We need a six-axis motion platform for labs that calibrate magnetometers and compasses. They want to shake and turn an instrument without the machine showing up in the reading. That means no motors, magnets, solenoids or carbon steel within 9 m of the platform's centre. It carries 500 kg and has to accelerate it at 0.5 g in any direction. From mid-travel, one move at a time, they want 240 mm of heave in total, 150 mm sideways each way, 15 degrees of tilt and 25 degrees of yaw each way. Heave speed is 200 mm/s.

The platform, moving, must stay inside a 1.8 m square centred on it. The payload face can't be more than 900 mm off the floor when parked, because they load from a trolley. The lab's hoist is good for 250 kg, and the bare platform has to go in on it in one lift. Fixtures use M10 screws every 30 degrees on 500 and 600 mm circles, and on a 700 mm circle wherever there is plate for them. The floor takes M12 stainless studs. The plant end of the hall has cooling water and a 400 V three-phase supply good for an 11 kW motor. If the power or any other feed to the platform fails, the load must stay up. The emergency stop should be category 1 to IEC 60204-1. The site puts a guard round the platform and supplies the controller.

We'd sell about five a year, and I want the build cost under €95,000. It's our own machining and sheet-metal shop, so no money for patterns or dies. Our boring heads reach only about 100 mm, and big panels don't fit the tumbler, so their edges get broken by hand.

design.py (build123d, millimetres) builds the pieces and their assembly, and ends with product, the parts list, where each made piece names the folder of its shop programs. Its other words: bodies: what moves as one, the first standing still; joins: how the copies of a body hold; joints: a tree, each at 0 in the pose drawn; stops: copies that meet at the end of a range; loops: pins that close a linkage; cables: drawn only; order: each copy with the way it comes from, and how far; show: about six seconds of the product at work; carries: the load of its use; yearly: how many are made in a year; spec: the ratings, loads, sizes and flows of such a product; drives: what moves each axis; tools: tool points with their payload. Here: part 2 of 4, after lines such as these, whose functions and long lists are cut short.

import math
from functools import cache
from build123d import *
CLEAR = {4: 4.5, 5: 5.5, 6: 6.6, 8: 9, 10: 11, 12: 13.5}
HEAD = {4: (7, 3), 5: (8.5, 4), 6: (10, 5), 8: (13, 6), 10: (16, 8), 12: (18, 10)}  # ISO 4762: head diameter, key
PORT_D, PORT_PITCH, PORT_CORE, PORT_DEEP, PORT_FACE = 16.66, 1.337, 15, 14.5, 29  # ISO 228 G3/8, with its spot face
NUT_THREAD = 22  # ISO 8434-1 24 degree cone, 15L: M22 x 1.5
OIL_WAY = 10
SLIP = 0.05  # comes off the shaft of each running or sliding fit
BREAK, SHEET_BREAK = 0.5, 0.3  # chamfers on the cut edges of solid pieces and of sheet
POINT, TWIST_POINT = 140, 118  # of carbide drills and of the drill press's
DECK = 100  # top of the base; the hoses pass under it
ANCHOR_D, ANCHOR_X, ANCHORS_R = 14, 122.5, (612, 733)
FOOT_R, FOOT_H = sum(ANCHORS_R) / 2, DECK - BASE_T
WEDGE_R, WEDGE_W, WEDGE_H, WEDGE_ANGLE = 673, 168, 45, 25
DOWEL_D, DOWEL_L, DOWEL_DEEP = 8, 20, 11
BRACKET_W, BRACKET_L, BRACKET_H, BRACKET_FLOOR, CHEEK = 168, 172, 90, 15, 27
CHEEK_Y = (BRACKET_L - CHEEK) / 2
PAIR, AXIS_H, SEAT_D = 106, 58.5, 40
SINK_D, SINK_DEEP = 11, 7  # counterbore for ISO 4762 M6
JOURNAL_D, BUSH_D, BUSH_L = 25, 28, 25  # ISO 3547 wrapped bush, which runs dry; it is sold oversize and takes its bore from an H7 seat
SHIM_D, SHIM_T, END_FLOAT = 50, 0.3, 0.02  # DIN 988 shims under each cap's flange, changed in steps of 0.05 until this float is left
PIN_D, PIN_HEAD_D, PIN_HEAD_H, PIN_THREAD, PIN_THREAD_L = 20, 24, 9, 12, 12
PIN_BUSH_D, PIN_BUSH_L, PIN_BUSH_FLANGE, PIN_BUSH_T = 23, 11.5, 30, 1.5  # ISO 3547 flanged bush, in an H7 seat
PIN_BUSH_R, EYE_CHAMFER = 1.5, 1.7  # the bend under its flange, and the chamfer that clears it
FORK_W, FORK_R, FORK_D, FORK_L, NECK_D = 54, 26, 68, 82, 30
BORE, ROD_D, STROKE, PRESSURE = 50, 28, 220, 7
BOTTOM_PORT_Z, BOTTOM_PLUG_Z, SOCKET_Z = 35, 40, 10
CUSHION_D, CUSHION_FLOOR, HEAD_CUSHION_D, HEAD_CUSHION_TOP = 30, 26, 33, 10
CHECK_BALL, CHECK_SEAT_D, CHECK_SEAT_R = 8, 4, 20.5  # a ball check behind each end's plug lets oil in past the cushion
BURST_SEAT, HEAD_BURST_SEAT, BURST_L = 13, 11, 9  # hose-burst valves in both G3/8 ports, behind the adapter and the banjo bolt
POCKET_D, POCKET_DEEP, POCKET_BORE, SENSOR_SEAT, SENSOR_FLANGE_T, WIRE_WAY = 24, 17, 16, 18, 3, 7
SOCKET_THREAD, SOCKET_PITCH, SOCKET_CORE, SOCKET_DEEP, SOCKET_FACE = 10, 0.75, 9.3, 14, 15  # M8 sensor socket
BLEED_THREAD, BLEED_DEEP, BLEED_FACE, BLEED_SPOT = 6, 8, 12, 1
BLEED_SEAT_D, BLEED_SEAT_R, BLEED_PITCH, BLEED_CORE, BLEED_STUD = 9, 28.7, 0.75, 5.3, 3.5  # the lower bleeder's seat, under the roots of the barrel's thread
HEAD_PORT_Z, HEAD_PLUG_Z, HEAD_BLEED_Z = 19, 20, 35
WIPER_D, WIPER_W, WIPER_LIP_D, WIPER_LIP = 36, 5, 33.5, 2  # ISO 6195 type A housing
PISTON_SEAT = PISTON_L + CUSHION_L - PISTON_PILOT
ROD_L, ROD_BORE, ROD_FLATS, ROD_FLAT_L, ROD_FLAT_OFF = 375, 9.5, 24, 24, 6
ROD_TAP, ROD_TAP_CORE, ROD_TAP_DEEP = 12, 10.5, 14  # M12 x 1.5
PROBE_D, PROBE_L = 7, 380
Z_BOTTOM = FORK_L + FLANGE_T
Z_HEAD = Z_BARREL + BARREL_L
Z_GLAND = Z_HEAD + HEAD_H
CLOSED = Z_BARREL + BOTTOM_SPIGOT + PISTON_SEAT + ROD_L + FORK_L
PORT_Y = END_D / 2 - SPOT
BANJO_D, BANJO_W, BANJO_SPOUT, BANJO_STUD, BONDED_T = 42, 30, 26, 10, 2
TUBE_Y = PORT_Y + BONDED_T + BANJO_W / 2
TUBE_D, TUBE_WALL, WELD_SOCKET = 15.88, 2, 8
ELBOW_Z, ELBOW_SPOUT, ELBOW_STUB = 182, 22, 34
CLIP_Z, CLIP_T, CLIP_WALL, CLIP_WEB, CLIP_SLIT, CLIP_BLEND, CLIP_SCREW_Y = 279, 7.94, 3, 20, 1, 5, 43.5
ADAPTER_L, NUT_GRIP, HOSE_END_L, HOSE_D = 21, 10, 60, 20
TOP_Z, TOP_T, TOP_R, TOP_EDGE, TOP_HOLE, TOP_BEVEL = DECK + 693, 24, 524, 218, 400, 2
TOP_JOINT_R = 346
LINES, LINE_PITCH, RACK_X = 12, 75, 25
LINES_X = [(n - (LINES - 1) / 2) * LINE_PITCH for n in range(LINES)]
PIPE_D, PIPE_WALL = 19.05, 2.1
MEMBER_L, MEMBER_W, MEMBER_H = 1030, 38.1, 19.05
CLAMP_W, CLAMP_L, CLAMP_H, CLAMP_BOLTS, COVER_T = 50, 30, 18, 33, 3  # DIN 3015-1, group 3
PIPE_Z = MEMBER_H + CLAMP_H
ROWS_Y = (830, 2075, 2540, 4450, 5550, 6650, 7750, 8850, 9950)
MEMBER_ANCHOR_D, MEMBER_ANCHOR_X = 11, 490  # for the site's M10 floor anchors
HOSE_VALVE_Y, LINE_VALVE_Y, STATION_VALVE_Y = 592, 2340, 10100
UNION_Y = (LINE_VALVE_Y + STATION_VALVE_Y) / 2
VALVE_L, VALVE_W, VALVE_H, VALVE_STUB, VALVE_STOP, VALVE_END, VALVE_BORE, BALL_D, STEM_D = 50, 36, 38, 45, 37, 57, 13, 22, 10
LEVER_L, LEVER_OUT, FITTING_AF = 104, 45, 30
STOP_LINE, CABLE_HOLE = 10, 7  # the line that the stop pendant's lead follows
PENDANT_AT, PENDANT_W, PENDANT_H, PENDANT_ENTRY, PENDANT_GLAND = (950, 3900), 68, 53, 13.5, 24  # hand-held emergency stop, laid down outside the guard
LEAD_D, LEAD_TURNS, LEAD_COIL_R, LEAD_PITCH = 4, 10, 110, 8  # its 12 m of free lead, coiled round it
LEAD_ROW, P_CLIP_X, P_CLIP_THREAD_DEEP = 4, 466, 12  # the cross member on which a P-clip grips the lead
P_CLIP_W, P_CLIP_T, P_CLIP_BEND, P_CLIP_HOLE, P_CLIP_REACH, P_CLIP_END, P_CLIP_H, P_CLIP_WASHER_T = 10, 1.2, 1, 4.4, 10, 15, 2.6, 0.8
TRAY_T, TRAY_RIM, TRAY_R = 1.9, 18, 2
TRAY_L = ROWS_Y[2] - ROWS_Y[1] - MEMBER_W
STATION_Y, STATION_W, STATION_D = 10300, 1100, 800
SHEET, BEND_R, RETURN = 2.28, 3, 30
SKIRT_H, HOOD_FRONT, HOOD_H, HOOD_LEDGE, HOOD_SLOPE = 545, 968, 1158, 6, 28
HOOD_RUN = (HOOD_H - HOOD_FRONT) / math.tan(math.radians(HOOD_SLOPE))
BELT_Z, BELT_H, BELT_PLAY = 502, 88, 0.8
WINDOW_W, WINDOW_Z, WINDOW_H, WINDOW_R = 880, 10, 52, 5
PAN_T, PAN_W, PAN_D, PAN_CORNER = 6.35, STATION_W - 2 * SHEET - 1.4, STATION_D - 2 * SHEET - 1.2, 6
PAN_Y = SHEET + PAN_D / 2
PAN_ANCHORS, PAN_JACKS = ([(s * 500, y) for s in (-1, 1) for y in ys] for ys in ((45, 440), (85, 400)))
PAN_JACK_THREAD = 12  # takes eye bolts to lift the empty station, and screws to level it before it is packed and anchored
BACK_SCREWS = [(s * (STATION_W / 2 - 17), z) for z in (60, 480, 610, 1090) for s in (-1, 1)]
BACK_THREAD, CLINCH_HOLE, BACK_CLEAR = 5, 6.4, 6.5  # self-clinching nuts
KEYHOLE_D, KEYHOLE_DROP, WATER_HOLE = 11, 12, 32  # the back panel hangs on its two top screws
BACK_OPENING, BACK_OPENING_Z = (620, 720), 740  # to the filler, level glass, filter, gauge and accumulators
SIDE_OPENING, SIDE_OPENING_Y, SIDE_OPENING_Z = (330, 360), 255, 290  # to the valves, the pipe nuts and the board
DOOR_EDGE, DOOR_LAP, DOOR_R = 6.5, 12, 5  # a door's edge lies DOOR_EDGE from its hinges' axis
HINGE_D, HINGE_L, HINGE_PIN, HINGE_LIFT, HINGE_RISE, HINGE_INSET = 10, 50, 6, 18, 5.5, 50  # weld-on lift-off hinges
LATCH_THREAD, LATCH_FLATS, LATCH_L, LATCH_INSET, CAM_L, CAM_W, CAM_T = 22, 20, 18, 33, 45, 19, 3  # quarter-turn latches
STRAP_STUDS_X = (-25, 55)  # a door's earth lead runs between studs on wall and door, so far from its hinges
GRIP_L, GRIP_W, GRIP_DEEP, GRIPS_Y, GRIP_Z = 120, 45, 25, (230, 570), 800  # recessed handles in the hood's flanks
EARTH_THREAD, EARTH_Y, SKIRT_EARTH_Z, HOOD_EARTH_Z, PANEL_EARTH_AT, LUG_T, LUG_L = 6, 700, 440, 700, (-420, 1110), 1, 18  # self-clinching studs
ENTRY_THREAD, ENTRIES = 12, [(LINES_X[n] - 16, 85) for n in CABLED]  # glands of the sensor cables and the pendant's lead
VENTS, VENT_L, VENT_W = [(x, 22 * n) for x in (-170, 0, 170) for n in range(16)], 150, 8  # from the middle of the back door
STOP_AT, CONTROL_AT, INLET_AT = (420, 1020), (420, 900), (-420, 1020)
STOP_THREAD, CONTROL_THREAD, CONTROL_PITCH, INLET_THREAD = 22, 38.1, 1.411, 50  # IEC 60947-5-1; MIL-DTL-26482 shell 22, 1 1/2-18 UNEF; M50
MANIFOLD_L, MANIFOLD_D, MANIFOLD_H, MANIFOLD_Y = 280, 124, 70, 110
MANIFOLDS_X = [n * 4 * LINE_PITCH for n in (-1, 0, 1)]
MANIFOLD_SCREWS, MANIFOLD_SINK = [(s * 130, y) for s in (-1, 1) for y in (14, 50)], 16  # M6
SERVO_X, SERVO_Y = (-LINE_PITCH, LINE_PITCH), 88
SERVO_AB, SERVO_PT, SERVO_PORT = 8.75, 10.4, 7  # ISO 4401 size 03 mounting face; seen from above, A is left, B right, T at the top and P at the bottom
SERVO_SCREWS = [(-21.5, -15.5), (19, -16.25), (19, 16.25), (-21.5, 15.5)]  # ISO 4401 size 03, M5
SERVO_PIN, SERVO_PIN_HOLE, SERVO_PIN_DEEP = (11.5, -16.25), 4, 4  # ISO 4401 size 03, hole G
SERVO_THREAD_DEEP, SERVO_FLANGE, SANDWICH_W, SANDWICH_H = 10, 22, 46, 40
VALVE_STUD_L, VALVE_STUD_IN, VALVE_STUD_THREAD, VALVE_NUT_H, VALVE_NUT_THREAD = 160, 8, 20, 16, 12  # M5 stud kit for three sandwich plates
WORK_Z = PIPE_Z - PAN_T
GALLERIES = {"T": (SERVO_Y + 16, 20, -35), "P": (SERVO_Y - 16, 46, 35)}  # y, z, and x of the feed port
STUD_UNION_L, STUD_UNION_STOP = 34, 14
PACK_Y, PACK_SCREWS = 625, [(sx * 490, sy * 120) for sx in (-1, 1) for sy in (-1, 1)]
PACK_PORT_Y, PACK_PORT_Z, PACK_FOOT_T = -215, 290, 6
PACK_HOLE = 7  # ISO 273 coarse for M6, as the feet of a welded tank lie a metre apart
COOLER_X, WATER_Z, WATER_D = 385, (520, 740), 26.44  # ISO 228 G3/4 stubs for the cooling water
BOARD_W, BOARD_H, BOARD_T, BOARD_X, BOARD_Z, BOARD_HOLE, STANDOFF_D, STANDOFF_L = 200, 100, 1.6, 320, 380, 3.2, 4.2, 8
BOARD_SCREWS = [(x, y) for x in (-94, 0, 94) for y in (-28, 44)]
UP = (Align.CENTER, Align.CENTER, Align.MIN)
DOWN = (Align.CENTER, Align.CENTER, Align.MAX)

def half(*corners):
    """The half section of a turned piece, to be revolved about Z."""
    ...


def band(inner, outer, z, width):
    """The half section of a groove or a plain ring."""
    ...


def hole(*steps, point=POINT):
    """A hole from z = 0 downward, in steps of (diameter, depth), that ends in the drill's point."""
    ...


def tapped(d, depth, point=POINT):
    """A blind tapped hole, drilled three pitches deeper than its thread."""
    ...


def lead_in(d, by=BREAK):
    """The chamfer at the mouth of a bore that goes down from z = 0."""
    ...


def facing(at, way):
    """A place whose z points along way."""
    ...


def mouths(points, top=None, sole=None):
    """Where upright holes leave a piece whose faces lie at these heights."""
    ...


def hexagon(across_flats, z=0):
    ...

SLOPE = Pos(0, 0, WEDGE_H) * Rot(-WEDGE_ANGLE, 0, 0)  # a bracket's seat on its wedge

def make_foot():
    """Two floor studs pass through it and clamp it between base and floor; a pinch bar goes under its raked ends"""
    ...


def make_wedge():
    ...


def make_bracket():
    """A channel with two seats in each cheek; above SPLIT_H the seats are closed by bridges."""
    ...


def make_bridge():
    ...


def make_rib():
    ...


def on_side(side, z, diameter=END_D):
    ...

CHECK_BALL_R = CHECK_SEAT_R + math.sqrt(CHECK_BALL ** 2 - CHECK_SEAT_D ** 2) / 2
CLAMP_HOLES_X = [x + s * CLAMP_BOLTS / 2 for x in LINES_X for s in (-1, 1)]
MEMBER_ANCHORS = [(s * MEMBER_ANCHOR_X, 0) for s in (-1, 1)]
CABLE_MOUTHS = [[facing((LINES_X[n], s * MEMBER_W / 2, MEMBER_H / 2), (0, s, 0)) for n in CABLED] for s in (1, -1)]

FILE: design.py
def make_cross_member():
    with BuildPart() as member:
        Box(MEMBER_L, MEMBER_W, MEMBER_H, align=UP)
        chamfer(member.faces().filter_by(Axis.X).edges(), BREAK)
        with Locations(*[(x, 0) for x in CLAMP_HOLES_X]):
            Hole(6 / 2)
        with Locations(*MEMBER_ANCHORS):
            Hole(MEMBER_ANCHOR_D / 2)
        with Locations((P_CLIP_X, 0, MEMBER_H)):
            add(tapped(4, P_CLIP_THREAD_DEEP, TWIST_POINT), mode=Mode.SUBTRACT)
        with Locations(*CABLE_MOUTHS[0]):
            Hole(CABLE_HOLE / 2)
        for d, places in ((MEMBER_ANCHOR_D, mouths(MEMBER_ANCHORS, MEMBER_H)), (CABLE_HOLE, CABLE_MOUTHS[0] + CABLE_MOUTHS[1])):
            with Locations(*places):
                add(lead_in(d), mode=Mode.SUBTRACT)
    return member.part


def cut_edges(sheet):
    """The square edges along both faces of a sheet piece. Holes for studs, nuts and fittings come after these are broken, and stay square."""
    normals = {}
    for face in sheet.faces():
        for edge in face.edges():
            normals.setdefault(edge, []).append(face.normal_at(edge @ 0.5))
    return [edge for edge, (one, other) in normals.items() if edge.length > 2 * SHEET and abs(one.dot(other)) < 0.5]


def make_drip_tray():
    """The cross members close its ends."""
    with BuildPart() as tray:
        with BuildSketch(Plane.XZ):
            with Locations((0, TRAY_RIM)):
                RectangleRounded(MEMBER_L, 2 * TRAY_RIM, TRAY_R + TRAY_T)
                RectangleRounded(MEMBER_L - 2 * TRAY_T, 2 * (TRAY_RIM - TRAY_T), TRAY_R, mode=Mode.SUBTRACT)
                Rectangle(MEMBER_L, TRAY_RIM, align=(Align.CENTER, Align.MIN), mode=Mode.SUBTRACT)
        extrude(amount=TRAY_L / 2, both=True)
        chamfer(cut_edges(tray), SHEET_BREAK)
    return tray.part


def wall_section(grow=0, opening=STATION_W - 2 * RETURN, depth=STATION_D, width=STATION_W):
    """The station's front and sides in plan, open at the back; the front's face is y = 0."""
    with BuildSketch() as section:
        with Locations((0, STATION_D / 2)):
            RectangleRounded(width + 2 * grow, STATION_D + 2 * grow, BEND_R + SHEET + grow)
            RectangleRounded(width + 2 * (grow - SHEET), STATION_D + 2 * (grow - SHEET), BEND_R + grow, mode=Mode.SUBTRACT)
        with Locations((0, depth - 2 * SHEET)):
            Rectangle(opening, STATION_D, align=(Align.CENTER, Align.MIN), mode=Mode.SUBTRACT)
    return section.sketch


def on_back(points):
    return [facing((x, STATION_D, z), (0, 1, 0)) for x, z in points]


def on_flank(z, y=EARTH_Y, side=1):
    return facing((side * STATION_W / 2, y, z), (side, 0, 0))


def to_hinges(opening):
    """From the middle of an opening to its door's hinges."""
    return opening[0] / 2 + DOOR_LAP + DOOR_EDGE


BACK_HINGE_X, SIDE_HINGE_Y = -to_hinges(BACK_OPENING), SIDE_OPENING_Y - to_hinges(SIDE_OPENING)
SKIRT_STUDS = [on_flank(SKIRT_EARTH_Z), *[on_flank(SIDE_OPENING_Z, SIDE_HINGE_Y + STRAP_STUDS_X[0], s) for s in (-1, 1)]]


def make_skirt():
    with BuildPart() as skirt:
        extrude(wall_section(), amount=SKIRT_H)
        with BuildSketch(Plane.XZ):
            with Locations((0, WINDOW_Z + WINDOW_H / 2)):
                RectangleRounded(WINDOW_W, WINDOW_H, WINDOW_R)
        extrude(amount=-SHEET, mode=Mode.SUBTRACT)
        with BuildSketch(Plane.YZ):
            with Locations((SIDE_OPENING_Y, SIDE_OPENING_Z)):
                RectangleRounded(*SIDE_OPENING, DOOR_R)
        extrude(amount=STATION_W, both=True, mode=Mode.SUBTRACT)
        chamfer(cut_edges(skirt), SHEET_BREAK)
        with BuildSketch(Plane.XZ):
            with Locations(*[(BOARD_X - x, BOARD_Z + y) for x, y in BOARD_SCREWS]):
                Circle(STANDOFF_D / 2)
            with Locations(*ENTRIES):
                Circle(ENTRY_THREAD / 2 + 0.25)
        extrude(amount=-SHEET, mode=Mode.SUBTRACT)
        with Locations(*on_back(p for p in BACK_SCREWS if p[1] < SKIRT_H)):
            Hole(CLINCH_HOLE / 2, 2 * SHEET)
        with Locations(*SKIRT_STUDS):
            Hole(EARTH_THREAD / 2, 2 * SHEET)
    return skirt.part


BELT_DEPTH = STATION_D - 10


def make_belt():
    """Laps the seam between skirt and hood; the hood drops in with BELT_PLAY at each side."""
    with BuildPart() as belt:
        extrude(wall_section(SHEET, 2 * STATION_W, BELT_DEPTH + 2 * SHEET, STATION_W + 2 * BELT_PLAY), amount=BELT_H)
        chamfer(cut_edges(belt), SHEET_BREAK)
    return belt.part


GRIP_HOLE = (GRIP_L + 0.6, GRIP_W + 0.6, DOOR_R)


def make_hood():
    """In the skirt's coordinates."""
    with BuildPart() as hood:
        with Locations((0, 0, SKIRT_H)):
            add(extrude(wall_section(), amount=HOOD_H - SKIRT_H, mode=Mode.PRIVATE))
        with BuildSketch(Plane.YZ):
            Polygon((-1, HOOD_FRONT), (HOOD_LEDGE, HOOD_FRONT), (HOOD_LEDGE + HOOD_RUN, HOOD_H), (-1, HOOD_H), align=None)
            with Locations(*[(y, GRIP_Z) for y in GRIPS_Y]):
                RectangleRounded(*GRIP_HOLE)
        extrude(amount=STATION_W, both=True, mode=Mode.SUBTRACT)
        chamfer(cut_edges(hood), SHEET_BREAK)
        with Locations(*on_back(p for p in BACK_SCREWS if p[1] > SKIRT_H)):
            Hole(CLINCH_HOLE / 2, 2 * SHEET)
        with Locations(on_flank(HOOD_EARTH_Z)):
            Hole(EARTH_THREAD / 2, 2 * SHEET)
    return hood.part


LID_W, LID_FLAT, LID_SLOPE = STATION_W - 2 * SHEET - 0.4, STATION_D - 2 * HOOD_LEDGE - HOOD_RUN, (HOOD_H - HOOD_FRONT) / math.sin(math.radians(HOOD_SLOPE))


def make_lid():
    """The origin is the ridge of its top face."""
    down, under = Vector(-1, 0).rotate(Axis.Z, HOOD_SLOPE), Vector(0, -SHEET).rotate(Axis.Z, HOOD_SLOPE)
    knee = (SHEET * math.tan(math.radians(HOOD_SLOPE / 2)), -SHEET)
    with BuildPart() as lid:
        with BuildSketch(Plane.YZ) as section:
            Polygon((LID_FLAT, 0), (0, 0), down * LID_SLOPE, down * LID_SLOPE + under, knee, (LID_FLAT, -SHEET), align=None)
            fillet(section.vertices().sort_by_distance((0, 0))[0], BEND_R + SHEET)
            fillet(section.vertices().sort_by_distance(knee)[0], BEND_R)
        extrude(amount=LID_W / 2, both=True)
        chamfer(cut_edges(lid), SHEET_BREAK)
    return lid.part


KEYHOLES = BACK_SCREWS[-2:]
BACK_HOLES = [(STOP_AT, STOP_THREAD + 0.5), (CONTROL_AT, CONTROL_THREAD + 0.4), (INLET_AT, INLET_THREAD + 0.5), (PANEL_EARTH_AT, EARTH_THREAD),
              ((BACK_HINGE_X + STRAP_STUDS_X[0], BACK_OPENING_Z), EARTH_THREAD), *[(p, BACK_CLEAR) for p in BACK_SCREWS[:-2]], *[((x, z - KEYHOLE_DROP), KEYHOLE_D) for x, z in KEYHOLES]]
BACK_SLOTS = [*[(p, BACK_CLEAR) for p in KEYHOLES], *[((COOLER_X, PAN_T + z), WATER_HOLE) for z in WATER_Z]]


def make_back_panel():
    """Stays on in service, with its connectors and the water stubs. Drawn flat: y is the station's height"""
    with BuildPart() as panel:
        with BuildSketch():
            Rectangle(STATION_W, HOOD_H, align=(Align.CENTER, Align.MIN))
            with Locations((0, BACK_OPENING_Z)):
                RectangleRounded(*BACK_OPENING, DOOR_R, mode=Mode.SUBTRACT)
        extrude(amount=SHEET)
        chamfer(cut_edges(panel), SHEET_BREAK)
        with BuildSketch():
            for at, d in BACK_HOLES:
                with Locations(at):
                    Circle(d / 2)
            for (x, z), d in BACK_SLOTS:
                with Locations((x, z - KEYHOLE_DROP / 2)):
                    SlotCenterToCenter(KEYHOLE_DROP, d, rotation=90)
        extrude(amount=SHEET, mode=Mode.SUBTRACT)
    return panel.part


def hinge_heights(opening):
    return [s * (opening[1] / 2 - HINGE_INSET) for s in (-1, 1)]


def to_latch(opening):
    """From a door's hinges to its latch."""
    return to_hinges(opening) + opening[0] / 2 - LATCH_INSET


def door(opening, vents=()):
    """Laps its opening all round. The hinges' axis is x = 0, and y is up."""
    with BuildSketch() as latch_hole:
        Circle(LATCH_THREAD / 2 + 0.25)
        Rectangle(LATCH_FLATS + 0.3, LATCH_FLATS + 0.3, mode=Mode.INTERSECT)
    with BuildPart() as leaf:
        with BuildSketch():
            with Locations((to_hinges(opening), 0)):
                RectangleRounded(opening[0] + 2 * DOOR_LAP, opening[1] + 2 * DOOR_LAP, DOOR_R)
            for x, y in vents:
                with Locations((to_hinges(opening) + x, y)):
                    SlotOverall(VENT_L, VENT_W, mode=Mode.SUBTRACT)
        extrude(amount=SHEET)
        chamfer(cut_edges(leaf), SHEET_BREAK)
        with BuildSketch():
            with Locations((to_latch(opening), 0)):
                add(latch_hole.sketch)
            with Locations((STRAP_STUDS_X[1], 0)):
                Circle(EARTH_THREAD / 2)
        extrude(amount=SHEET, mode=Mode.SUBTRACT)
    return leaf.part


def make_back_door():
    """Vented"""
    return door(BACK_OPENING, VENTS)


def make_side_door():
    """Alike on both flanks"""
    return door(SIDE_OPENING)


PAN_HOLES = [(mx + x, MANIFOLD_Y + y) for mx in MANIFOLDS_X for x, y in MANIFOLD_SCREWS] + [(x, PACK_Y + y) for x, y in PACK_SCREWS]


def make_pan():
    with BuildPart() as pan:
        with BuildSketch():
            with Locations((0, PAN_Y)):
                RectangleRounded(PAN_W, PAN_D, PAN_CORNER)
        extrude(amount=PAN_T)
        for d, points in ((6, PAN_HOLES), (PAN_JACK_THREAD, PAN_JACKS), (ANCHOR_D, PAN_ANCHORS)):
            with Locations(*points):
                Hole(d / 2)
    return pan.part


WORK_PORTS = [(x + s * LINE_PITCH / 2, s) for x in SERVO_X for s in (-1, 1)]
WORK_DEEP, SLANT_START = PORT_DEEP + 4, 7
SLANT_RUN = Vector(LINE_PITCH / 2 - SERVO_AB, SERVO_Y - SLANT_START)
SLANTS = [facing((x, SLANT_START, WORK_Z), (s * SLANT_RUN.X, -SLANT_RUN.Y, 0)) for x, s in WORK_PORTS]
SERVO_HOLES = [(x + dx, SERVO_Y + dy, MANIFOLD_H - z) for x in SERVO_X
               for dx, dy, z in ((-SERVO_AB, 0, WORK_Z), (SERVO_AB, 0, WORK_Z), (0, SERVO_PT, GALLERIES["T"][1]), (0, -SERVO_PT, GALLERIES["P"][1]))]
SERVO_PINS = [(x + SERVO_PIN[0], SERVO_Y + SERVO_PIN[1]) for x in SERVO_X]


def make_manifold():
    """Two ISO 4401-03 stations. The pipes enter at y = 0; pressure and return at the back"""
    with BuildPart() as block:
        Box(MANIFOLD_L, MANIFOLD_D, MANIFOLD_H, align=(Align.CENTER, Align.MIN, Align.MIN))
        for y, z, feed in GALLERIES.values():
            with Locations(*[facing((s * MANIFOLD_L / 2, y, z), (s, 0, 0)) for s in (-1, 1)]):
                add(hole((PORT_D, PORT_DEEP), (PORT_CORE, MANIFOLD_L / 2 + 1)), mode=Mode.SUBTRACT)
            with Locations(facing((feed, MANIFOLD_D, z), (0, 1, 0))):
                add(hole((PORT_D, PORT_DEEP), (PORT_CORE, MANIFOLD_D - y + 2)), mode=Mode.SUBTRACT)
        with Locations(*[facing((x, 0, WORK_Z), (0, -1, 0)) for x, _ in WORK_PORTS]):
            add(hole((PORT_D, PORT_DEEP), (PORT_CORE, WORK_DEEP)), mode=Mode.SUBTRACT)
        with Locations(*SLANTS):
            add(hole((OIL_WAY - 1, SLANT_RUN.length + 1), point=TWIST_POINT), mode=Mode.SUBTRACT)
        for x, y, depth in SERVO_HOLES:
            with Locations((x, y, MANIFOLD_H)):
                add(hole((SERVO_PORT, depth)), mode=Mode.SUBTRACT)
        with Locations(*[(x + dx, SERVO_Y + dy, MANIFOLD_H) for x in SERVO_X for dx, dy in SERVO_SCREWS]):
            add(tapped(5, SERVO_THREAD_DEEP), mode=Mode.SUBTRACT)
        with Locations(*[(x, y, MANIFOLD_H) for x, y in SERVO_PINS]):
            add(hole((SERVO_PIN_HOLE, SERVO_PIN_DEEP)), mode=Mode.SUBTRACT)
        with Locations(*[(x, y, MANIFOLD_H) for x, y in MANIFOLD_SCREWS]):
            CounterBoreHole(CLEAR[6] / 2, SINK_D / 2, MANIFOLD_SINK)
    return block.part


def make_interface_board():
    """Reference supply, fault bias and filters for the six sensors; the valves' terminals and stop ramps"""
    with BuildPart() as board:
        with BuildSketch():
            Rectangle(BOARD_W, BOARD_H)
            with Locations(*BOARD_SCREWS):
                Circle(BOARD_HOLE / 2, mode=Mode.SUBTRACT)
        extrude(amount=BOARD_T)
    return board.part


# ---------------------------------------------------------------- bought parts

@cache
def make_socket_screw(d, length):
    across, key = HEAD[d]
    with BuildPart() as screw:
        revolve(half((0, -length), (d, -length, 0.1 * d), (d, 0), (across, 0), (across, d, 0.1 * d), (0, d)), Axis.Z)
        extrude(hexagon(key, d), amount=-0.55 * d, mode=Mode.SUBTRACT)
    return screw.part


def make_clamp_bolt():
    with BuildPart() as bolt:
        Cylinder(6 / 2, 50, align=DOWN)
        extrude(hexagon(10), amount=4)
    return bolt.part


def make_pan_screw(d, length, across, high):
    with BuildPart() as screw:
        revolve(half((0, -length), (d, -length, 0.3 * d), (d, 0), (across, 0), (across, high, 0.4 * high), (0, high)), Axis.Z)
        with Locations((0, 0, high), Pos(0, 0, high) * Rot(0, 0, 90)):
            Box(d, 0.2 * d, high, mode=Mode.SUBTRACT)
    return screw.part


def make_nut(d, across_flats, high):
    corners, edge = 1.16 * across_flats, min(0.07 * across_flats, 0.25 * high)
    with BuildPart() as nut:
        extrude(hexagon(across_flats), amount=high)
        revolve(half((d, 0), (corners, 0, edge), (corners, high, edge), (d, high)), Axis.Z, mode=Mode.INTERSECT)
    return nut.part


def make_ring(inner, outer, high):
    """Washers, discs, spacers and guide rings."""
    with BuildPart() as ring:
        revolve(band(inner, outer, 0, high), Axis.Z)
    return ring.part


def make_dowel():
    with BuildPart() as dowel:
        revolve(half((0, 0), (DOWEL_D, 0, 0.8), (DOWEL_D, DOWEL_L, 0.8), (0, DOWEL_L)), Axis.Z)
    return dowel.part


def make_o_ring(inner, cord):
    with BuildPart() as ring:
        Torus((inner + cord) / 2, cord / 2)
    return ring.part


def make_journal_bush():
    with BuildPart() as bush:
        revolve(half((JOURNAL_D, 0, 0.4), (BUSH_D, 0), (BUSH_D, BUSH_L, BREAK), (JOURNAL_D, BUSH_L)), Axis.Z)
    return bush.part


def make_pin_bush():
    with BuildPart() as bush:
        revolve(half((PIN_D, PIN_BUSH_T - PIN_BUSH_L), (PIN_BUSH_D, PIN_BUSH_T - PIN_BUSH_L, 0.3), (PIN_BUSH_D, 0), (PIN_BUSH_FLANGE, 0),
                     (PIN_BUSH_FLANGE, PIN_BUSH_T), (PIN_D, PIN_BUSH_T, 1.2)), Axis.Z)
        fillet(bush.edges().filter_by(GeomType.CIRCLE).filter_by_position(Axis.Z, -0.1, 0.1).sort_by(SortBy.RADIUS)[0], PIN_BUSH_R)
    return bush.part


def make_lip_seal(inner, outer, high):
    """A U-section ring whose lips open to +z; the inner lip is drawn free, into its shaft."""
    wide = outer - inner
    with BuildPart() as seal:
        revolve(half((inner + 0.1 * wide, 0), (outer, 0), (outer, high), (inner + 0.7 * wide, high), (inner + 0.45 * wide, 0.55 * high),
                     (inner + 0.2 * wide, high), (inner, high), (inner - 0.15 * wide, 0.8 * high)), Axis.Z)
    return seal.part


def make_wiper():
    """Its foot sits behind the groove's lip; its own lip is drawn free, into the rod."""
    foot, high = WIPER_W - 0.1, WIPER_W + WIPER_LIP
    with BuildPart() as wiper:
        revolve(half((ROD_D + 1, 0), (WIPER_D, 0), (WIPER_D, foot), (WIPER_LIP_D - 0.3, foot), (ROD_D + 1, high), (ROD_D - 1.4, high), (ROD_D + 1, high / 2)), Axis.Z)
    return wiper.part


def make_glide_seal(runs_on, floor, thick, width, rubber):
    way = math.copysign(2, floor - runs_on)
    back, tip = runs_on + way * thick, runs_on + way * (thick + rubber)
    with BuildPart() as seal:
        revolve(half((runs_on, -width / 2), (back, -width / 2), (tip, -width / 8), (tip, width / 8), (back, width / 2), (runs_on, width / 2)), Axis.Z)
    return seal.part


def make_plug(d, length, collar, high, key):
    with BuildPart() as plug:
        revolve(half((0, -length), (d, -length, 0.7), (d, 0), (collar, 0), (collar, high, BREAK), (0, high)), Axis.Z)
        extrude(hexagon(key, high), amount=-5, mode=Mode.SUBTRACT)
    return plug.part


def make_rod_plug():
    with BuildPart() as plug:
        revolve(half((0, -10), (ROD_TAP, -10, 0.9), (ROD_TAP, 0, 0.9), (0, 0)), Axis.Z)
        extrude(hexagon(6), amount=-5, mode=Mode.SUBTRACT)
    return plug.part


def make_bleeder():
    with BuildPart() as bleeder:
        revolve(half((0, -6), (BLEED_THREAD, -6, 0.6), (BLEED_THREAD, 12), (4.5, 13), (4.5, 18), (7, 19.5), (7, 23, 1.2), (0, 23)), Axis.Z)
        extrude(hexagon(8), amount=9)
    return bleeder.part


def make_ring_bleeder():
    """Its long body passes through the ring; its seal bears on the barrel at z = 0."""
    with BuildPart() as bleeder:
        revolve(half((0, -BLEED_STUD), (BLEED_THREAD, -BLEED_STUD, 0.4), (BLEED_THREAD, 0), (7.9, 0), (7.9, 20.5), (4.5, 21.5), (4.5, 23.5), (7, 25), (7, 28.5, 1.2), (0, 28.5)), Axis.Z)
        extrude(hexagon(8, 13.5), amount=6)
    return bleeder.part


def make_check_ball():
    with BuildPart() as ball:
        Sphere(CHECK_BALL / 2)
    return ball.part


def make_burst_valve():
    """A sprung disc on the cylinder's side, drawn open, which too fast an outflow slams onto the body's ways."""
    with BuildPart() as valve:
        Cylinder(PORT_D / 2, BURST_L, align=DOWN)
        with PolarLocations(4.3, 4):
            Hole(4 / 2)
        revolve(half((0, -BURST_L), (3, -BURST_L), (3, -BURST_L - 1.2), (13, -BURST_L - 1.2), (13, -BURST_L - 2.4), (5.5, -BURST_L - 2.4), (5.5, -BURST_L - 7), (0, -BURST_L - 7)), Axis.Z)
    return valve.part


SENSOR_GROOVE = (SENSOR_SEAT - 3.2, 3.5, 2.7)


def make_sensor_probe():
    """The flange's top face bears at z = 0."""
    neck = CUSHION_FLOOR - POCKET_DEEP
    with BuildPart() as probe:
        revolve(half((0, -9), (10, -9), (10, -SENSOR_FLANGE_T), (POCKET_D - 0.2, -SENSOR_FLANGE_T), (POCKET_D - 0.2, 0), (SENSOR_SEAT - SLIP, 0),
                     (SENSOR_SEAT - SLIP, neck, BREAK), (PROBE_D, neck), (PROBE_D, PROBE_L, 1), (0, PROBE_L)), Axis.Z)
        revolve(band(SENSOR_GROOVE[0], POCKET_D, *SENSOR_GROOVE[1:]), Axis.Z, mode=Mode.SUBTRACT)
    return probe.part


def make_sensor_slider():
    with BuildPart() as slider:
        Cylinder(ROD_TAP / 2, 11, align=DOWN)
        extrude(hexagon(14), amount=4)
        Hole(PROBE_D / 2 + SLIP)
        Box(9, 3, 30, mode=Mode.SUBTRACT)  # the oil in the rod passes here
    return slider.part


def make_sensor_socket():
    with BuildPart() as socket:
        revolve(half((0, -12), (SOCKET_THREAD, -12), (SOCKET_THREAD, 0), (13, 0), (13, 3, 0.4), (8, 3), (8, -4), (0, -4)), Axis.Z)
    return socket.part


SENSOR_PLUG_L = 39


def make_sensor_plug():
    with BuildPart() as plug:
        revolve(half((0, -3.5), (8, -3.5), (8, 3), (10, 3), (10, 8), (12.5, 8), (12.5, 29), (10.5, 30), (10.5, SENSOR_PLUG_L, 1), (0, SENSOR_PLUG_L)), Axis.Z)
    return plug.part

def make_port_adapter():
    with BuildPart() as adapter:
        revolve(half((0, -12), (PORT_D, -12, 1), (PORT_D, 0), (NUT_THREAD, 0), (NUT_THREAD, ADAPTER_L, 1), (0, ADAPTER_L)), Axis.Z)
        extrude(hexagon(24), amount=9)
        Hole(OIL_WAY / 2)
    return adapter.part


def make_hose_end():
    """Swivel nut and crimped ferrule; the nut's rim is z = 0."""
    with BuildPart() as end:
        extrude(hexagon(27), amount=20)
        revolve(half((0, 0), (31.4, 0, 2.2), (31.4, 20, 2.2), (0, 20)), Axis.Z, mode=Mode.INTERSECT)
        revolve(half((0, 20), (18, 20), (18, 24), (25, 24, 1.5), (25, HOSE_END_L, 1), (0, HOSE_END_L)), Axis.Z)
        Cylinder(NUT_THREAD / 2, NUT_GRIP, align=UP, mode=Mode.SUBTRACT)
        with Locations((0, 0, HOSE_END_L)):
            Cylinder(HOSE_D / 2 + 0.1, 8, align=DOWN, mode=Mode.SUBTRACT)
        Hole(OIL_WAY / 2)
    return end.part


def make_banjo():
    """The bolt lies along y; the spout points to -z."""
    with BuildPart() as banjo:
        Sphere(BANJO_D / 2, rotation=(90, 0, 0))
        Box(BANJO_D, BANJO_W, 2 * BANJO_D, mode=Mode.INTERSECT)
        Cylinder(21 / 2, BANJO_SPOUT, align=DOWN)
        with Locations(Rot(90, 0, 0)):
            Hole(17 / 2)
            Cylinder(24 / 2, 14, mode=Mode.SUBTRACT)
        with Locations(facing((0, 0, -BANJO_SPOUT), (0, 0, -1))):
            CounterBoreHole(TUBE_D / 2 - TUBE_WALL, TUBE_D / 2 + SLIP, WELD_SOCKET, BANJO_SPOUT)
    return banjo.part


BANJO_GRIP = BANJO_W + 2 * BONDED_T


def make_banjo_bolt():
    with BuildPart() as bolt:
        extrude(hexagon(24), amount=12)
        revolve(half((0, 0), (28, 0), (28, 12, 2), (0, 12)), Axis.Z, mode=Mode.INTERSECT)
        revolve(half((OIL_WAY, -BANJO_GRIP - BANJO_STUD), (PORT_D, -BANJO_GRIP - BANJO_STUD, 1), (PORT_D, 0), (0, 0), (0, -10), (OIL_WAY, -10)), Axis.Z)
        with Locations(Pos(0, 0, -BANJO_GRIP / 2) * Rot(0, 90, 0)):
            Hole(8 / 2)
    return bolt.part


def make_elbow():
    """The weld socket points to +z, the hose stub to +y."""
    with BuildPart() as elbow:
        with Locations((0, 0, -11)):
            Box(22.4, 22.4, 22.4, align=UP)
        chamfer(elbow.edges(), 3)
        Cylinder(21 / 2, ELBOW_SPOUT, align=UP)
        with Locations(Rot(-90, 0, 0)):
            Cylinder(16 / 2, ELBOW_STUB, align=UP)
            with Locations((0, 0, ELBOW_STUB)):
                Cylinder(NUT_THREAD / 2, NUT_GRIP + 2, align=DOWN)
                add(hole((OIL_WAY, ELBOW_STUB + 3)), mode=Mode.SUBTRACT)
        with Locations((0, 0, ELBOW_SPOUT)):
            add(hole((TUBE_D + 2 * SLIP, WELD_SOCKET), (TUBE_D - 2 * TUBE_WALL, ELBOW_SPOUT + 3)), mode=Mode.SUBTRACT)
    return elbow.part


def pipe_end(start, stop, end):
    """A cutting-ring end along z: hexagon, neck and nut, with the pipe's socket."""
    with BuildPart() as fitting:
        extrude(hexagon(FITTING_AF, start), amount=9)
        extrude(hexagon(FITTING_AF, end), amount=-18)
        revolve(band(0, 26, start, end - start), Axis.Z)
        revolve(band(0, PIPE_D, stop, end - stop), Axis.Z, mode=Mode.SUBTRACT)
    return fitting.part


def make_valve_body(hose=False):
    """The oil runs along y and the stem points to +x; with hose, the -y end takes a swivel nut."""
    with BuildPart() as body:
        Box(VALVE_W, VALVE_L, VALVE_H)
        with Locations(*[Rot(-90 * s, 0, 0) for s in ((1,) if hose else (1, -1))]):
            add(pipe_end(VALVE_L / 2, VALVE_STOP, VALVE_END))
        if hose:
            with Locations(Rot(90, 0, 0)):
                add(extrude(hexagon(FITTING_AF, VALVE_L / 2), amount=8, mode=Mode.PRIVATE))
                Cylinder(NUT_THREAD / 2, VALVE_STUB, align=UP)
        with Locations(Rot(90, 0, 0)):
            Hole(VALVE_BORE / 2)
        Sphere(BALL_D / 2 + SLIP, rotation=(0, 90, 0), mode=Mode.SUBTRACT)
        with Locations(Rot(0, 90, 0)):
            Cylinder(STEM_D / 2 + SLIP, VALVE_W, align=UP, mode=Mode.SUBTRACT)
    return body.part


def make_valve_lever():
    """Ball, stem and cranked lever, drawn shut."""
    hub = VALVE_W / 2 + 4
    with BuildPart() as lever:
        Sphere(BALL_D / 2, rotation=(0, 90, 0))
        Hole(VALVE_BORE / 2)
        with Locations(Pos(VALVE_BORE / 2 + 1, 0, 0) * Rot(0, 90, 0)):
            Cylinder(STEM_D / 2, hub, align=UP)
        with Locations(Pos(hub, 0, 0) * Rot(0, 90, 0)):
            Cylinder(10, 12, align=UP)
        with BuildSketch(Plane.XZ):
            Polygon((hub + 2, 0), (hub + 11, 0), (hub + 11, 18), (LEVER_OUT - 3, 34), (LEVER_OUT + 4, LEVER_L), (LEVER_OUT - 4, LEVER_L), (LEVER_OUT - 12, 36), (hub + 2, 20), align=None)
        extrude(amount=5, both=True)
        with Locations((LEVER_OUT, 0, LEVER_L)):
            Sphere(8.5)
    return lever.part


def make_pipe_union():
    with BuildPart() as union:
        with Locations(Rot(90, 0, 0), Rot(-90, 0, 0)):
            add(pipe_end(0, VALVE_STOP, VALVE_END))
        with Locations(Rot(90, 0, 0)):
            Hole(VALVE_BORE / 2)
    return union.part


def make_stud_union():
    with BuildPart() as union:
        add(pipe_end(0, STUD_UNION_STOP, STUD_UNION_L))
        Cylinder(PORT_D / 2, 12, align=DOWN)
        Hole(OIL_WAY / 2)
    return union.part


def make_clamp_half():
    """The pipe lies along y through the origin."""
    with BuildPart() as clamp:
        Box(CLAMP_W, CLAMP_L, CLAMP_H, align=DOWN)
        with Locations(Rot(90, 0, 0)):
            Hole(PIPE_D / 2)
        with GridLocations(CLAMP_BOLTS, 0, 2, 1):
            Hole(7 / 2)
    return clamp.part


def make_clamp_cover():
    with BuildPart() as cover:
        Box(CLAMP_W - 2, CLAMP_L, COVER_T, align=UP)
        with GridLocations(CLAMP_BOLTS, 0, 2, 1):
            Hole(7 / 2)
    return cover.part


SERVO_H, SERVO_PORTS = 120, [(-SERVO_AB, 0), (SERVO_AB, 0), (0, -SERVO_PT), (0, SERVO_PT)]


def sandwich(length):
    """An ISO 4401-03 plate that passes the four ports on."""
    with BuildPart() as plate:
        Box(length, SANDWICH_W, SANDWICH_H, align=UP)
        for d, points in ((SERVO_PORT, SERVO_PORTS), (CLEAR[5], SERVO_SCREWS)):
            with Locations(*points):
                Hole(d / 2)
        with Locations(SERVO_PIN):
            Cylinder(3 / 2, 3, align=DOWN)
        with Locations((*SERVO_PIN, SANDWICH_H)):
            Hole(SERVO_PIN_HOLE / 2, SERVO_PIN_DEEP)
    return plate.part


def make_lock_valve():
    """A seated poppet in A and in B, which the pressure in P holds open."""
    length = 100
    with BuildPart() as valve:
        add(sandwich(length))
        with Locations(*[facing((s * length / 2, 0, SANDWICH_H / 2), (s, 0, 0)) for s in (-1, 1)]):
            add(extrude(hexagon(24), amount=10, mode=Mode.PRIVATE))
    return valve.part


def make_relief_valve():
    """A seated, preset cartridge from A and from B to T, on the cylinder's side of the lock valve."""
    length = 86
    with BuildPart() as valve:
        add(sandwich(length))
        with Locations(*[facing((s * length / 2, 0, SANDWICH_H / 2), (s, 0, 0)) for s in (-1, 1)]):
            add(extrude(hexagon(22), amount=9, mode=Mode.PRIVATE))
            Cylinder(19 / 2, 28, align=UP)
    return valve.part


def make_drain_valve():
    """A needle from A and from B to T, drawn shut; the knobs face the pipes."""
    with BuildPart() as valve:
        add(sandwich(86))
        with Locations(*[facing((s * 28, -SANDWICH_W / 2, SANDWICH_H / 2), (0, -1, 0)) for s in (-1, 1)]):
            add(extrude(hexagon(19), amount=9, mode=Mode.PRIVATE))
            add(revolve(half((0, 0), (8, 0), (8, 22), (28, 22, 1), (28, 38, 2), (0, 38)), Axis.Z, mode=Mode.PRIVATE))
    return valve.part


def make_valve_stud():
    """The manifold's face is z = 0."""
    top = VALVE_STUD_L - VALVE_STUD_IN
    with BuildPart() as stud:
        revolve(half((0, -VALVE_STUD_IN), (5, -VALVE_STUD_IN, BREAK), (5, top, BREAK), (0, top)), Axis.Z)
    return stud.part


def make_valve_nut():
    outer, key = HEAD[5]
    with BuildPart() as nut:
        revolve(half((outer, 0), (outer, VALVE_NUT_H, BREAK), (0, VALVE_NUT_H), (0, VALVE_NUT_THREAD), (5, VALVE_NUT_THREAD), (5, 0)), Axis.Z)
        extrude(hexagon(key, VALVE_NUT_H), amount=-VALVE_NUT_H, mode=Mode.SUBTRACT)
    return nut.part


def make_servo_valve():
    with BuildPart() as valve:
        Box(58, 46, 50, align=UP)
        with Locations(Pos(0, 0, 28) * Rot(0, 90, 0)):  # force motor and spool sensor
            Cylinder(20, 130)
        with Locations((0, 0, 50)):  # amplifier
            Box(30, 20, 10, align=UP)
        with Locations((0, 0, 60)):
            Box(120, 22, SERVO_H - 60, align=UP)
        with Locations(*[(x, y, SERVO_H) for x, y in SERVO_SCREWS]):
            CounterBoreHole(CLEAR[5] / 2, 4.7, SERVO_H - SERVO_FLANGE)
        with Locations(*SERVO_PORTS):
            Cylinder(SERVO_PORT / 2, 14, align=UP, mode=Mode.SUBTRACT)
        with Locations(SERVO_PIN):
            Cylinder(3 / 2, 3, align=DOWN)
    return valve.part


PACK_PORTS_X = [mx + feed for mx in MANIFOLDS_X for _, _, feed in GALLERIES.values()]
TANK_H, MOTOR_X, ACCUMULATORS_X, WATER_Y = 480, -310, (-40, 190), 205
MOTOR_BOX, SIGNAL_BOX, PACK_GLAND = (MOTOR_X - 170, 40, 740), (390, -40, TANK_H + 60), 20
FILTER_AT, FILLER_AT, GAUGE_AT, EYES_AT = (75, 95), (-135, 110), (230, 115), ((-435, 120), (435, -120))


def make_power_unit():
    """Tank with immersed pump, motor, two accumulators, oil cooler and a block with relief and dump valves; filler, level glass, return filter and gauge face the back door."""
    with BuildPart() as unit:
        Box(1020, 300, PACK_FOOT_T, align=UP)
        Box(930, 300, TANK_H, align=UP)
        with Locations((0, -200, PACK_PORT_Z + NUT_GRIP + 4)):
            Box(760, 100, 90, align=UP)
        with Locations(*[(x, PACK_PORT_Y, PACK_PORT_Z) for x in PACK_PORTS_X]):
            Cylinder(NUT_THREAD / 2, NUT_GRIP + 4, align=UP)
            Cylinder(OIL_WAY / 2, 40, align=UP, mode=Mode.SUBTRACT)
        for x, y, d, high in ((MOTOR_X, 0, 290, 30), (MOTOR_X, 0, 258, 470), (*FILTER_AT, 100, 160), (*FILLER_AT, 70, 60), (*GAUGE_AT, 14, 100)):
            with Locations((x, y, TANK_H)):
                Cylinder(d / 2, high, align=UP)
        with Locations(*[(x, -35, TANK_H) for x in ACCUMULATORS_X]):
            add(revolve(half((0, 0), (220, 0), (220, 570, 70), (0, 570)), Axis.Z, mode=Mode.PRIVATE))
        with Locations(Pos(*GAUGE_AT, TANK_H + 120) * Rot(90, 0, 0)):
            Cylinder(63 / 2, 30)
        with Locations((0, 150, TANK_H - 50)):  # level glass
            Box(36, 24, 90)
        with Locations(*[Pos(x, y, TANK_H + 20) * Rot(90, 0, 0) for x, y in EYES_AT]):  # lifting eyes
            Torus(19, 6)
        with Locations(SIGNAL_BOX):
            Box(90, 70, SIGNAL_BOX[2] - TANK_H, align=DOWN)
        with Locations((COOLER_X, 85, TANK_H)):
            Box(110, 110, 300, align=UP)
        with Locations(*[facing((COOLER_X, WATER_Y, z), (0, 1, 0)) for z in WATER_Z]):
            Cylinder(WATER_D / 2, 70, align=DOWN)
            Cylinder(18 / 2, 70, align=DOWN, mode=Mode.SUBTRACT)
        with Locations(Pos(*MOTOR_BOX) * Pos(20, -40, -50)):
            Box(100, 110, 100)
        with Locations(MOTOR_BOX, SIGNAL_BOX):  # cable glands
            Cylinder(22 / 2, PACK_GLAND, align=UP)
        with Locations(*PACK_SCREWS):
            Hole(PACK_HOLE / 2)
    return unit.part


def make_stop_button():
    with BuildPart() as button:
        revolve(half((0, -47), (19, -47), (19, -13), (STOP_THREAD, -13), (STOP_THREAD, 0), (29.5, 0), (29.5, 11), (18, 11), (18, 20), (40, 20), (40, 39, 5), (0, 39)), Axis.Z)
    return button.part


def make_stop_pendant():
    """The lead leaves along -x."""
    with BuildPart() as box:
        with BuildSketch():
            RectangleRounded(PENDANT_W, PENDANT_W, 5)
        extrude(amount=PENDANT_H)
        fillet(box.edges().group_by(Axis.Z)[-1], 2)
        with Locations(facing((-PENDANT_W / 2, 0, PENDANT_ENTRY), (-1, 0, 0))):
            Cylinder(22 / 2, PENDANT_GLAND, align=UP)
    return box.part


def make_pendant_head():
    with BuildPart() as head:
        revolve(half((0, 0), (29.5, 0), (29.5, 11), (18, 11), (18, 20), (40, 20), (40, 39, 5), (0, 39)), Axis.Z)
    return head.part


def make_cord_clip():
    """The lead runs along y above the origin; the screw is at +x."""
    loop, bend = (LEAD_D + P_CLIP_T) / 2, P_CLIP_BEND + P_CLIP_T / 2
    middle, upper = loop + P_CLIP_T / 2, P_CLIP_H - P_CLIP_T / 2
    fall = math.asin((middle - upper - bend) / (loop + bend))
    knee, angle = (loop + bend) * math.cos(fall), math.degrees(fall)
    with BuildPart() as clip:
        with BuildLine(Plane.XZ) as path:
            Line((P_CLIP_END, P_CLIP_T / 2), (0, P_CLIP_T / 2))
            CenterArc((0, middle), loop, -90, -270 - angle)
            CenterArc((knee, upper + bend), bend, 180 - angle, 90 + angle)
            Line((knee, upper), (P_CLIP_END, upper))
        with BuildSketch(Plane((P_CLIP_END, 0, P_CLIP_T / 2), (0, 1, 0), (-1, 0, 0))):
            Rectangle(P_CLIP_W, P_CLIP_T)
        sweep(path=path.line)
        with Locations((P_CLIP_REACH, 0)):
            Hole(P_CLIP_HOLE / 2)
        fillet(clip.edges().filter_by(Axis.Z).group_by(Axis.X)[-1], 0.4 * P_CLIP_W)
    return clip.part


def make_hinge_pin():
    """The lower half of a hinge, with its foot toward -x; the upper one bears on z = 0."""
    with BuildPart() as lower:
        revolve(half((0, -HINGE_L / 2), (HINGE_D, -HINGE_L / 2, 1), (HINGE_D, 0), (HINGE_PIN, 0), (HINGE_PIN, HINGE_LIFT, 1), (0, HINGE_LIFT)), Axis.Z)
        with Locations((0, 0, -1)):
            Box(HINGE_RISE, 7, HINGE_L / 2 - 2, align=(Align.MAX, Align.CENTER, Align.MAX))
    return lower.part


def make_hinge_socket():
    """The upper half, which serves either hand. Its knuckle lies along y, over the wall at z = 0; its flag lies on the door."""
    with BuildPart() as upper:
        with BuildSketch(Plane.XZ):
            with Locations((0, SHEET)):
                Rectangle(25, 2.5, align=(Align.MIN, Align.MIN))
            with Locations((0, HINGE_RISE)):
                Circle(HINGE_D / 2)
                Circle(HINGE_PIN / 2 + 0.1, mode=Mode.SUBTRACT)
        extrude(amount=HINGE_L / 4, both=True)
    return upper.part


LATCH_HEAD, LATCH_SPINDLE, LATCH_SQUARE, CAM_Z, CAM_GRIP = 4, 14, 8, -LATCH_L - 0.1, 2 * SHEET + 0.1


def make_latch_housing():
    """The door's face is z = 0."""
    with BuildPart() as housing:
        Cylinder(LATCH_THREAD / 2, LATCH_L, align=DOWN)
        Box(LATCH_FLATS, LATCH_FLATS, LATCH_L, align=DOWN, mode=Mode.INTERSECT)
        Cylinder(28 / 2, LATCH_HEAD, align=UP)
        Hole(LATCH_SPINDLE / 2 + SLIP)
    return housing.part


def make_latch_knob():
    with BuildPart() as knob:
        revolve(half((0, CAM_Z), (LATCH_SPINDLE, CAM_Z), (LATCH_SPINDLE, LATCH_HEAD), (26, LATCH_HEAD), (26, 12, 2), (0, 12)), Axis.Z)
        with BuildSketch(Plane.XY.offset(10)):
            SlotOverall(50, 10)
        extrude(amount=14)
        with Locations((0, 0, CAM_Z)):
            Box(LATCH_SQUARE, LATCH_SQUARE, CAM_T, align=DOWN)
    return knob.part


def make_latch_cam():
    """Cranked, and drawn shut: it points to +x, behind the wall."""
    crank = 19
    with BuildPart() as cam:
        with BuildSketch(Plane.XZ):
            Polygon((-CAM_W / 2, CAM_Z), (crank, CAM_Z), (crank, -CAM_GRIP), (CAM_L, -CAM_GRIP), (CAM_L, -CAM_GRIP - CAM_T), (crank + CAM_T, -CAM_GRIP - CAM_T),
                    (crank + CAM_T, CAM_Z - CAM_T), (-CAM_W / 2, CAM_Z - CAM_T), align=None)
        extrude(amount=CAM_W / 2, both=True)
        extrude(hexagon(13, CAM_Z - CAM_T), amount=-4)
        with Locations((0, 0, CAM_Z)):
            Box(LATCH_SQUARE, LATCH_SQUARE, CAM_T, align=DOWN, mode=Mode.SUBTRACT)
    return cam.part


def make_hood_grip():
    """Its rim lies on the wall at z = 0."""
    wall = 1.5
    with BuildPart() as grip:
        for grow, z, high, mode in ((16, 0, wall, Mode.ADD), (0, 0, -GRIP_DEEP, Mode.ADD), (-2 * wall, wall, -GRIP_DEEP, Mode.SUBTRACT)):
            with BuildSketch(Plane.XY.offset(z)):
                RectangleRounded(GRIP_L + grow, GRIP_W + grow, DOOR_R + grow / 2)
            extrude(amount=high, mode=mode)
    return grip.part


def make_cable_gland():
    with BuildPart() as gland:
        revolve(half((0, -6), (ENTRY_THREAD, -6), (ENTRY_THREAD, 8), (13.5, 8), (13.5, 19, 3), (0, 19)), Axis.Z)
        extrude(hexagon(14), amount=4.6)
        extrude(hexagon(14, 5.6), amount=6.6)
        Hole(4 / 2)
    return gland.part


def make_clinch_nut():
    with BuildPart() as nut:
        revolve(half((BACK_THREAD, -0.9), (CLINCH_HOLE, -0.9), (CLINCH_HOLE, 0), (8.7, 0), (8.7, 2), (BACK_THREAD, 2)), Axis.Z)
    return nut.part


def make_earth_stud():
    with BuildPart() as stud:
        revolve(half((0, 0), (EARTH_THREAD, 0), (EARTH_THREAD, 16, 0.6), (0, 16)), Axis.Z)
    return stud.part


def make_earth_lug():
    """The wire leaves along +x."""
    with BuildPart() as lug:
        with BuildSketch():
            Circle(12 / 2)
            Rectangle(LUG_L - 5, 4.8, align=(Align.MIN, Align.CENTER))
            Circle(6.4 / 2, mode=Mode.SUBTRACT)
        extrude(amount=LUG_T)
        with Locations(facing((LUG_L, 0, 2.9), (1, 0, 0))):
            Cylinder(5.6 / 2, 6, align=DOWN)
            Cylinder(3.6 / 2, 5, align=DOWN, mode=Mode.SUBTRACT)
    return lug.part


def make_earth_nut():
    with BuildPart() as nut:
        extrude(hexagon(10), amount=6)
        Cylinder(14.2 / 2, 1.1, align=UP)
        Hole(EARTH_THREAD / 2)
    return nut.part


def make_panel_unit(d, collar, high, behind):
    """A connector held in one panel hole by its lock nut; the panel's face is z = 0."""
    with BuildPart() as unit:
        revolve(half((0, -behind), (d - 3, -behind), (d - 3, -14), (d, -14), (d, 0), (collar, 0), (collar, 0.2 * high), (0.75 * collar, 0.2 * high),
                     (0.75 * collar, 0.65 * high), (collar, 0.65 * high), (collar, high, 0.12 * high), (0, high)), Axis.Z)
    return unit.part


# ---------------------------------------------------------------- places

def way(place, x, y, z):
    """A direction of this place, in the product's frame."""
    return (place * Pos(x, y, z)).position - place.position


def spot(place, x=0, y=0, z=0):
    return (place * Pos(x, y, z)).position


def each(places, *moves):
    return [place * move for place in places for move in moves]


def at(points, z=0):
    return [Pos(x, y, z) for x, y in points]


Z, MINUS_Z, X, MINUS_X, Y, MINUS_Y, WORLD = (0, 0, 1), (0, 0, -1), (1, 0, 0), (-1, 0, 0), (0, 1, 0), (0, -1, 0), Location()
FLIP = Rot(180, 0, 0)
CORNERS = [Rot(0, 0, 120 * k) for k in range(3)]
FEET = each(CORNERS, *[Pos(s * ANCHOR_X, -FOOT_R, 0) for s in (-1, 1)])
WEDGES = each(CORNERS, Pos(0, -WEDGE_R, DECK))
BRACKETS = each(WEDGES, SLOPE) + each(CORNERS, Rot(0, 0, 60) * Pos(0, -TOP_JOINT_R, TOP_Z) * Rot(0, 180, 0))
SIDES = [1, -1] * 6  # joints 0 to 5 are the legs' lower ones, 6 to 11 their upper ones
HOMES = [0, 0, 1, 1, 2, 2, 3, 5, 4, 3, 5, 4]  # the bracket of each joint
SEATS = [BRACKETS[b] * Pos(side * PAIR / 2, 0, AXIS_H) for b, side in zip(HOMES, SIDES)]  # y is the first pivot
ALONG = [(SEATS[(j + 6) % 12].position - seat.position).normalized() for j, seat in enumerate(SEATS)]
PIVOTS = [way(seat, 0, 1, 0).cross(along).normalized() for seat, along in zip(SEATS, ALONG)]  # the second pivot
FORKS = [Plane(seat.position, pivot * side, along).location for seat, pivot, side, along in zip(SEATS, PIVOTS, SIDES, ALONG)]
CROSSES = [Plane(seat.position, pivot * side, way(seat, 0, 1, 0)).location for seat, pivot, side in zip(SEATS, PIVOTS, SIDES)]
CAPS = each(SEATS, *[Pos(0, end * (BRACKET_L / 2 + SHIM_T), 0) * Rot(-90 * end, 0, 0) for end in (-1, 1)])
BRIDGES = [seat * Pos(0, end * CHEEK_Y, 0) * Rot(0, 0, 90 - 90 * side) for seat, side in zip(SEATS, SIDES) for end in (-1, 1)]
LEGS = [Plane(SEATS[i].position, PIVOTS[i], ALONG[i]).location for i in range(6)]  # z runs up the leg, the ports face +y
RODS = each(FORKS[6:], Pos(0, 0, FORK_L + ROD_L) * FLIP)
PISTONS = each(RODS, Pos(0, 0, -PISTON_SEAT))
BOTTOMS, HEADS, GLANDS = (each(LEGS, Pos(0, 0, z)) for z in (Z_BOTTOM, Z_HEAD, Z_GLAND))
LEG_L = (SEATS[6].position - SEATS[0].position).length
OUT = LEG_L - CLOSED  # how far the rods stand out as drawn

ADAPTERS = each(BOTTOMS, on_side(1, BOTTOM_PORT_Z, 2 * PORT_Y))
SOCKETS = each(BOTTOMS, on_side(1, SOCKET_Z, 2 * PORT_Y))
PLUGS_Z = (Z_BOTTOM + BOTTOM_PLUG_Z, Z_HEAD + HEAD_PLUG_Z)
CHECK_BALLS = each(LEGS, *[on_side(-1, z, 2 * CHECK_BALL_R) for z in PLUGS_Z])
BANJO_SEATS = each(HEADS, on_side(1, HEAD_PORT_Z, 2 * PORT_Y))
CLIP_SCREWS = each(LEGS, facing((CLIP_WEB / 2, CLIP_SCREW_Y, CLIP_Z + CLIP_T / 2), (1, 0, 0)))
BOTTOM_HOSE_ENDS = each(ADAPTERS, Pos(0, 0, ADAPTER_L - NUT_GRIP))
ELBOW_HOSE_ENDS = each(LEGS, on_side(1, ELBOW_Z, 2 * (TUBE_Y + ELBOW_STUB - NUT_GRIP)))

RACK = Pos(RACK_X, 0, 0)
LINE_PLACES = [RACK * Pos(x, 0, PIPE_Z) for x in LINES_X]
CLAMPS = [line * Pos(0, y, 0) for y in ROWS_Y for line in LINE_PLACES]
HOSE_VALVES, LINE_VALVES, STATION_VALVES, UNIONS = (each(LINE_PLACES, Pos(0, y, 0)) for y in (HOSE_VALVE_Y, LINE_VALVE_Y, STATION_VALVE_Y, UNION_Y))
FROM_FITTING = Pos(0, VALVE_STOP, 0) * Rot(-90, 0, 0)
VALVE_HOSE_ENDS = each(HOSE_VALVES, Pos(0, NUT_GRIP - VALVE_STUB, 0) * Rot(90, 0, 0))

STATION = RACK * Pos(0, STATION_Y, 0)
MANIFOLDS = [STATION * Pos(x, MANIFOLD_Y, PAN_T) for x in MANIFOLDS_X]
DRAINS, RELIEFS, LOCKS, SERVOS = (each(MANIFOLDS, *[Pos(x, SERVO_Y, MANIFOLD_H + n * SANDWICH_H) for x in SERVO_X]) for n in range(4))
FEEDS = each(MANIFOLDS, *[facing((x, MANIFOLD_D, z), (0, 1, 0)) for _, z, x in GALLERIES.values()])
FEED_HOSE_ENDS = each(FEEDS, Pos(0, 0, ADAPTER_L - NUT_GRIP))
PACK = STATION * Pos(0, PACK_Y, PAN_T)
PACK_HOSE_ENDS = [PACK * Pos(x, PACK_PORT_Y, PACK_PORT_Z + NUT_GRIP) * FLIP for x in PACK_PORTS_X]
BOARD = STATION * Plane((BOARD_X, STANDOFF_L, BOARD_Z), (-1, 0, 0), (0, 1, 0)).location
BACK = STATION * Pos(0, STATION_D + SHEET, 0) * Rot(90, 0, 0)
STOP, CONTROL, INLET = (BACK * Pos(*p) * FLIP for p in (STOP_AT, CONTROL_AT, INLET_AT))
GLAND_SEATS = [STATION * facing((x, 0, z), MINUS_Y) for x, z in ENTRIES]
EARTHS = [BACK * Pos(*PANEL_EARTH_AT), *[STATION * Plane(on_flank(z).position, Z, MINUS_X).location for z in (SKIRT_EARTH_Z, HOOD_EARTH_Z)]]  # z points inward
PENDANT = Pos(*PENDANT_AT)
LEAD_CLIP = RACK * Pos(P_CLIP_X - P_CLIP_REACH, ROWS_Y[LEAD_ROW], MEMBER_H)
GRIPS = [STATION * Plane((s * STATION_W / 2, y, GRIP_Z), Y, (s, 0, 0)).location for s in (-1, 1) for y in GRIPS_Y]

# A doorway's origin lies on the wall, midway between the hinges; x points to the latch and z outward.
DOOR_OPENINGS = {"Back door-1": BACK_OPENING, "Side door-1": SIDE_OPENING, "Side door-2": SIDE_OPENING}
DOORWAYS = [STATION * Plane((BACK_HINGE_X, STATION_D + SHEET, BACK_OPENING_Z), X, Y).location,
            *[STATION * Plane((s * STATION_W / 2, SIDE_HINGE_Y, SIDE_OPENING_Z), Y, (s, 0, 0)).location for s in (1, -1)]]
HINGES = [Pos(0, 0, z) * Plane(spot(doorway, z=HINGE_RISE), way(doorway, 0, 0, 1), Z).location for doorway, opening in zip(DOORWAYS, DOOR_OPENINGS.values()) for z in hinge_heights(opening)]
HINGE_FLAGS = [Pos(0, 0, z + HINGE_L / 4) * doorway for doorway, opening in zip(DOORWAYS, DOOR_OPENINGS.values()) for z in hinge_heights(opening)]
LATCHES = [doorway * Pos(to_latch(opening), 0, SHEET) for doorway, opening in zip(DOORWAYS, DOOR_OPENINGS.values())]
EARTHS += [Plane(spot(doorway, x, 0, z), Z, way(doorway, 0, 0, -1)).location for doorway in DOORWAYS for x, z in zip(STRAP_STUDS_X, (0, SHEET))]
EARTHED = ["Back panel-1", "Skirt-1", "Hood-1", "Back panel-1", "Back door-1", "Skirt-1", "Side door-1", "Skirt-1", "Side door-2"]
LUG_COUNTS = (2, 2, 1, 1, 1, 1, 1, 1, 1)
LUGS = [stud * Pos(0, 0, SHEET + n * LUG_T) * Rot(0, 0, 180 * (n + (k != 1))) for k, (stud, count) in enumerate(zip(EARTHS, LUG_COUNTS)) for n in range(count)]

if __name__ == "__main__":
    foot, wedge, bracket, bridge, rib, dowel = make_foot(), make_wedge(), make_bracket(), make_bridge(), make_rib(), make_dowel()
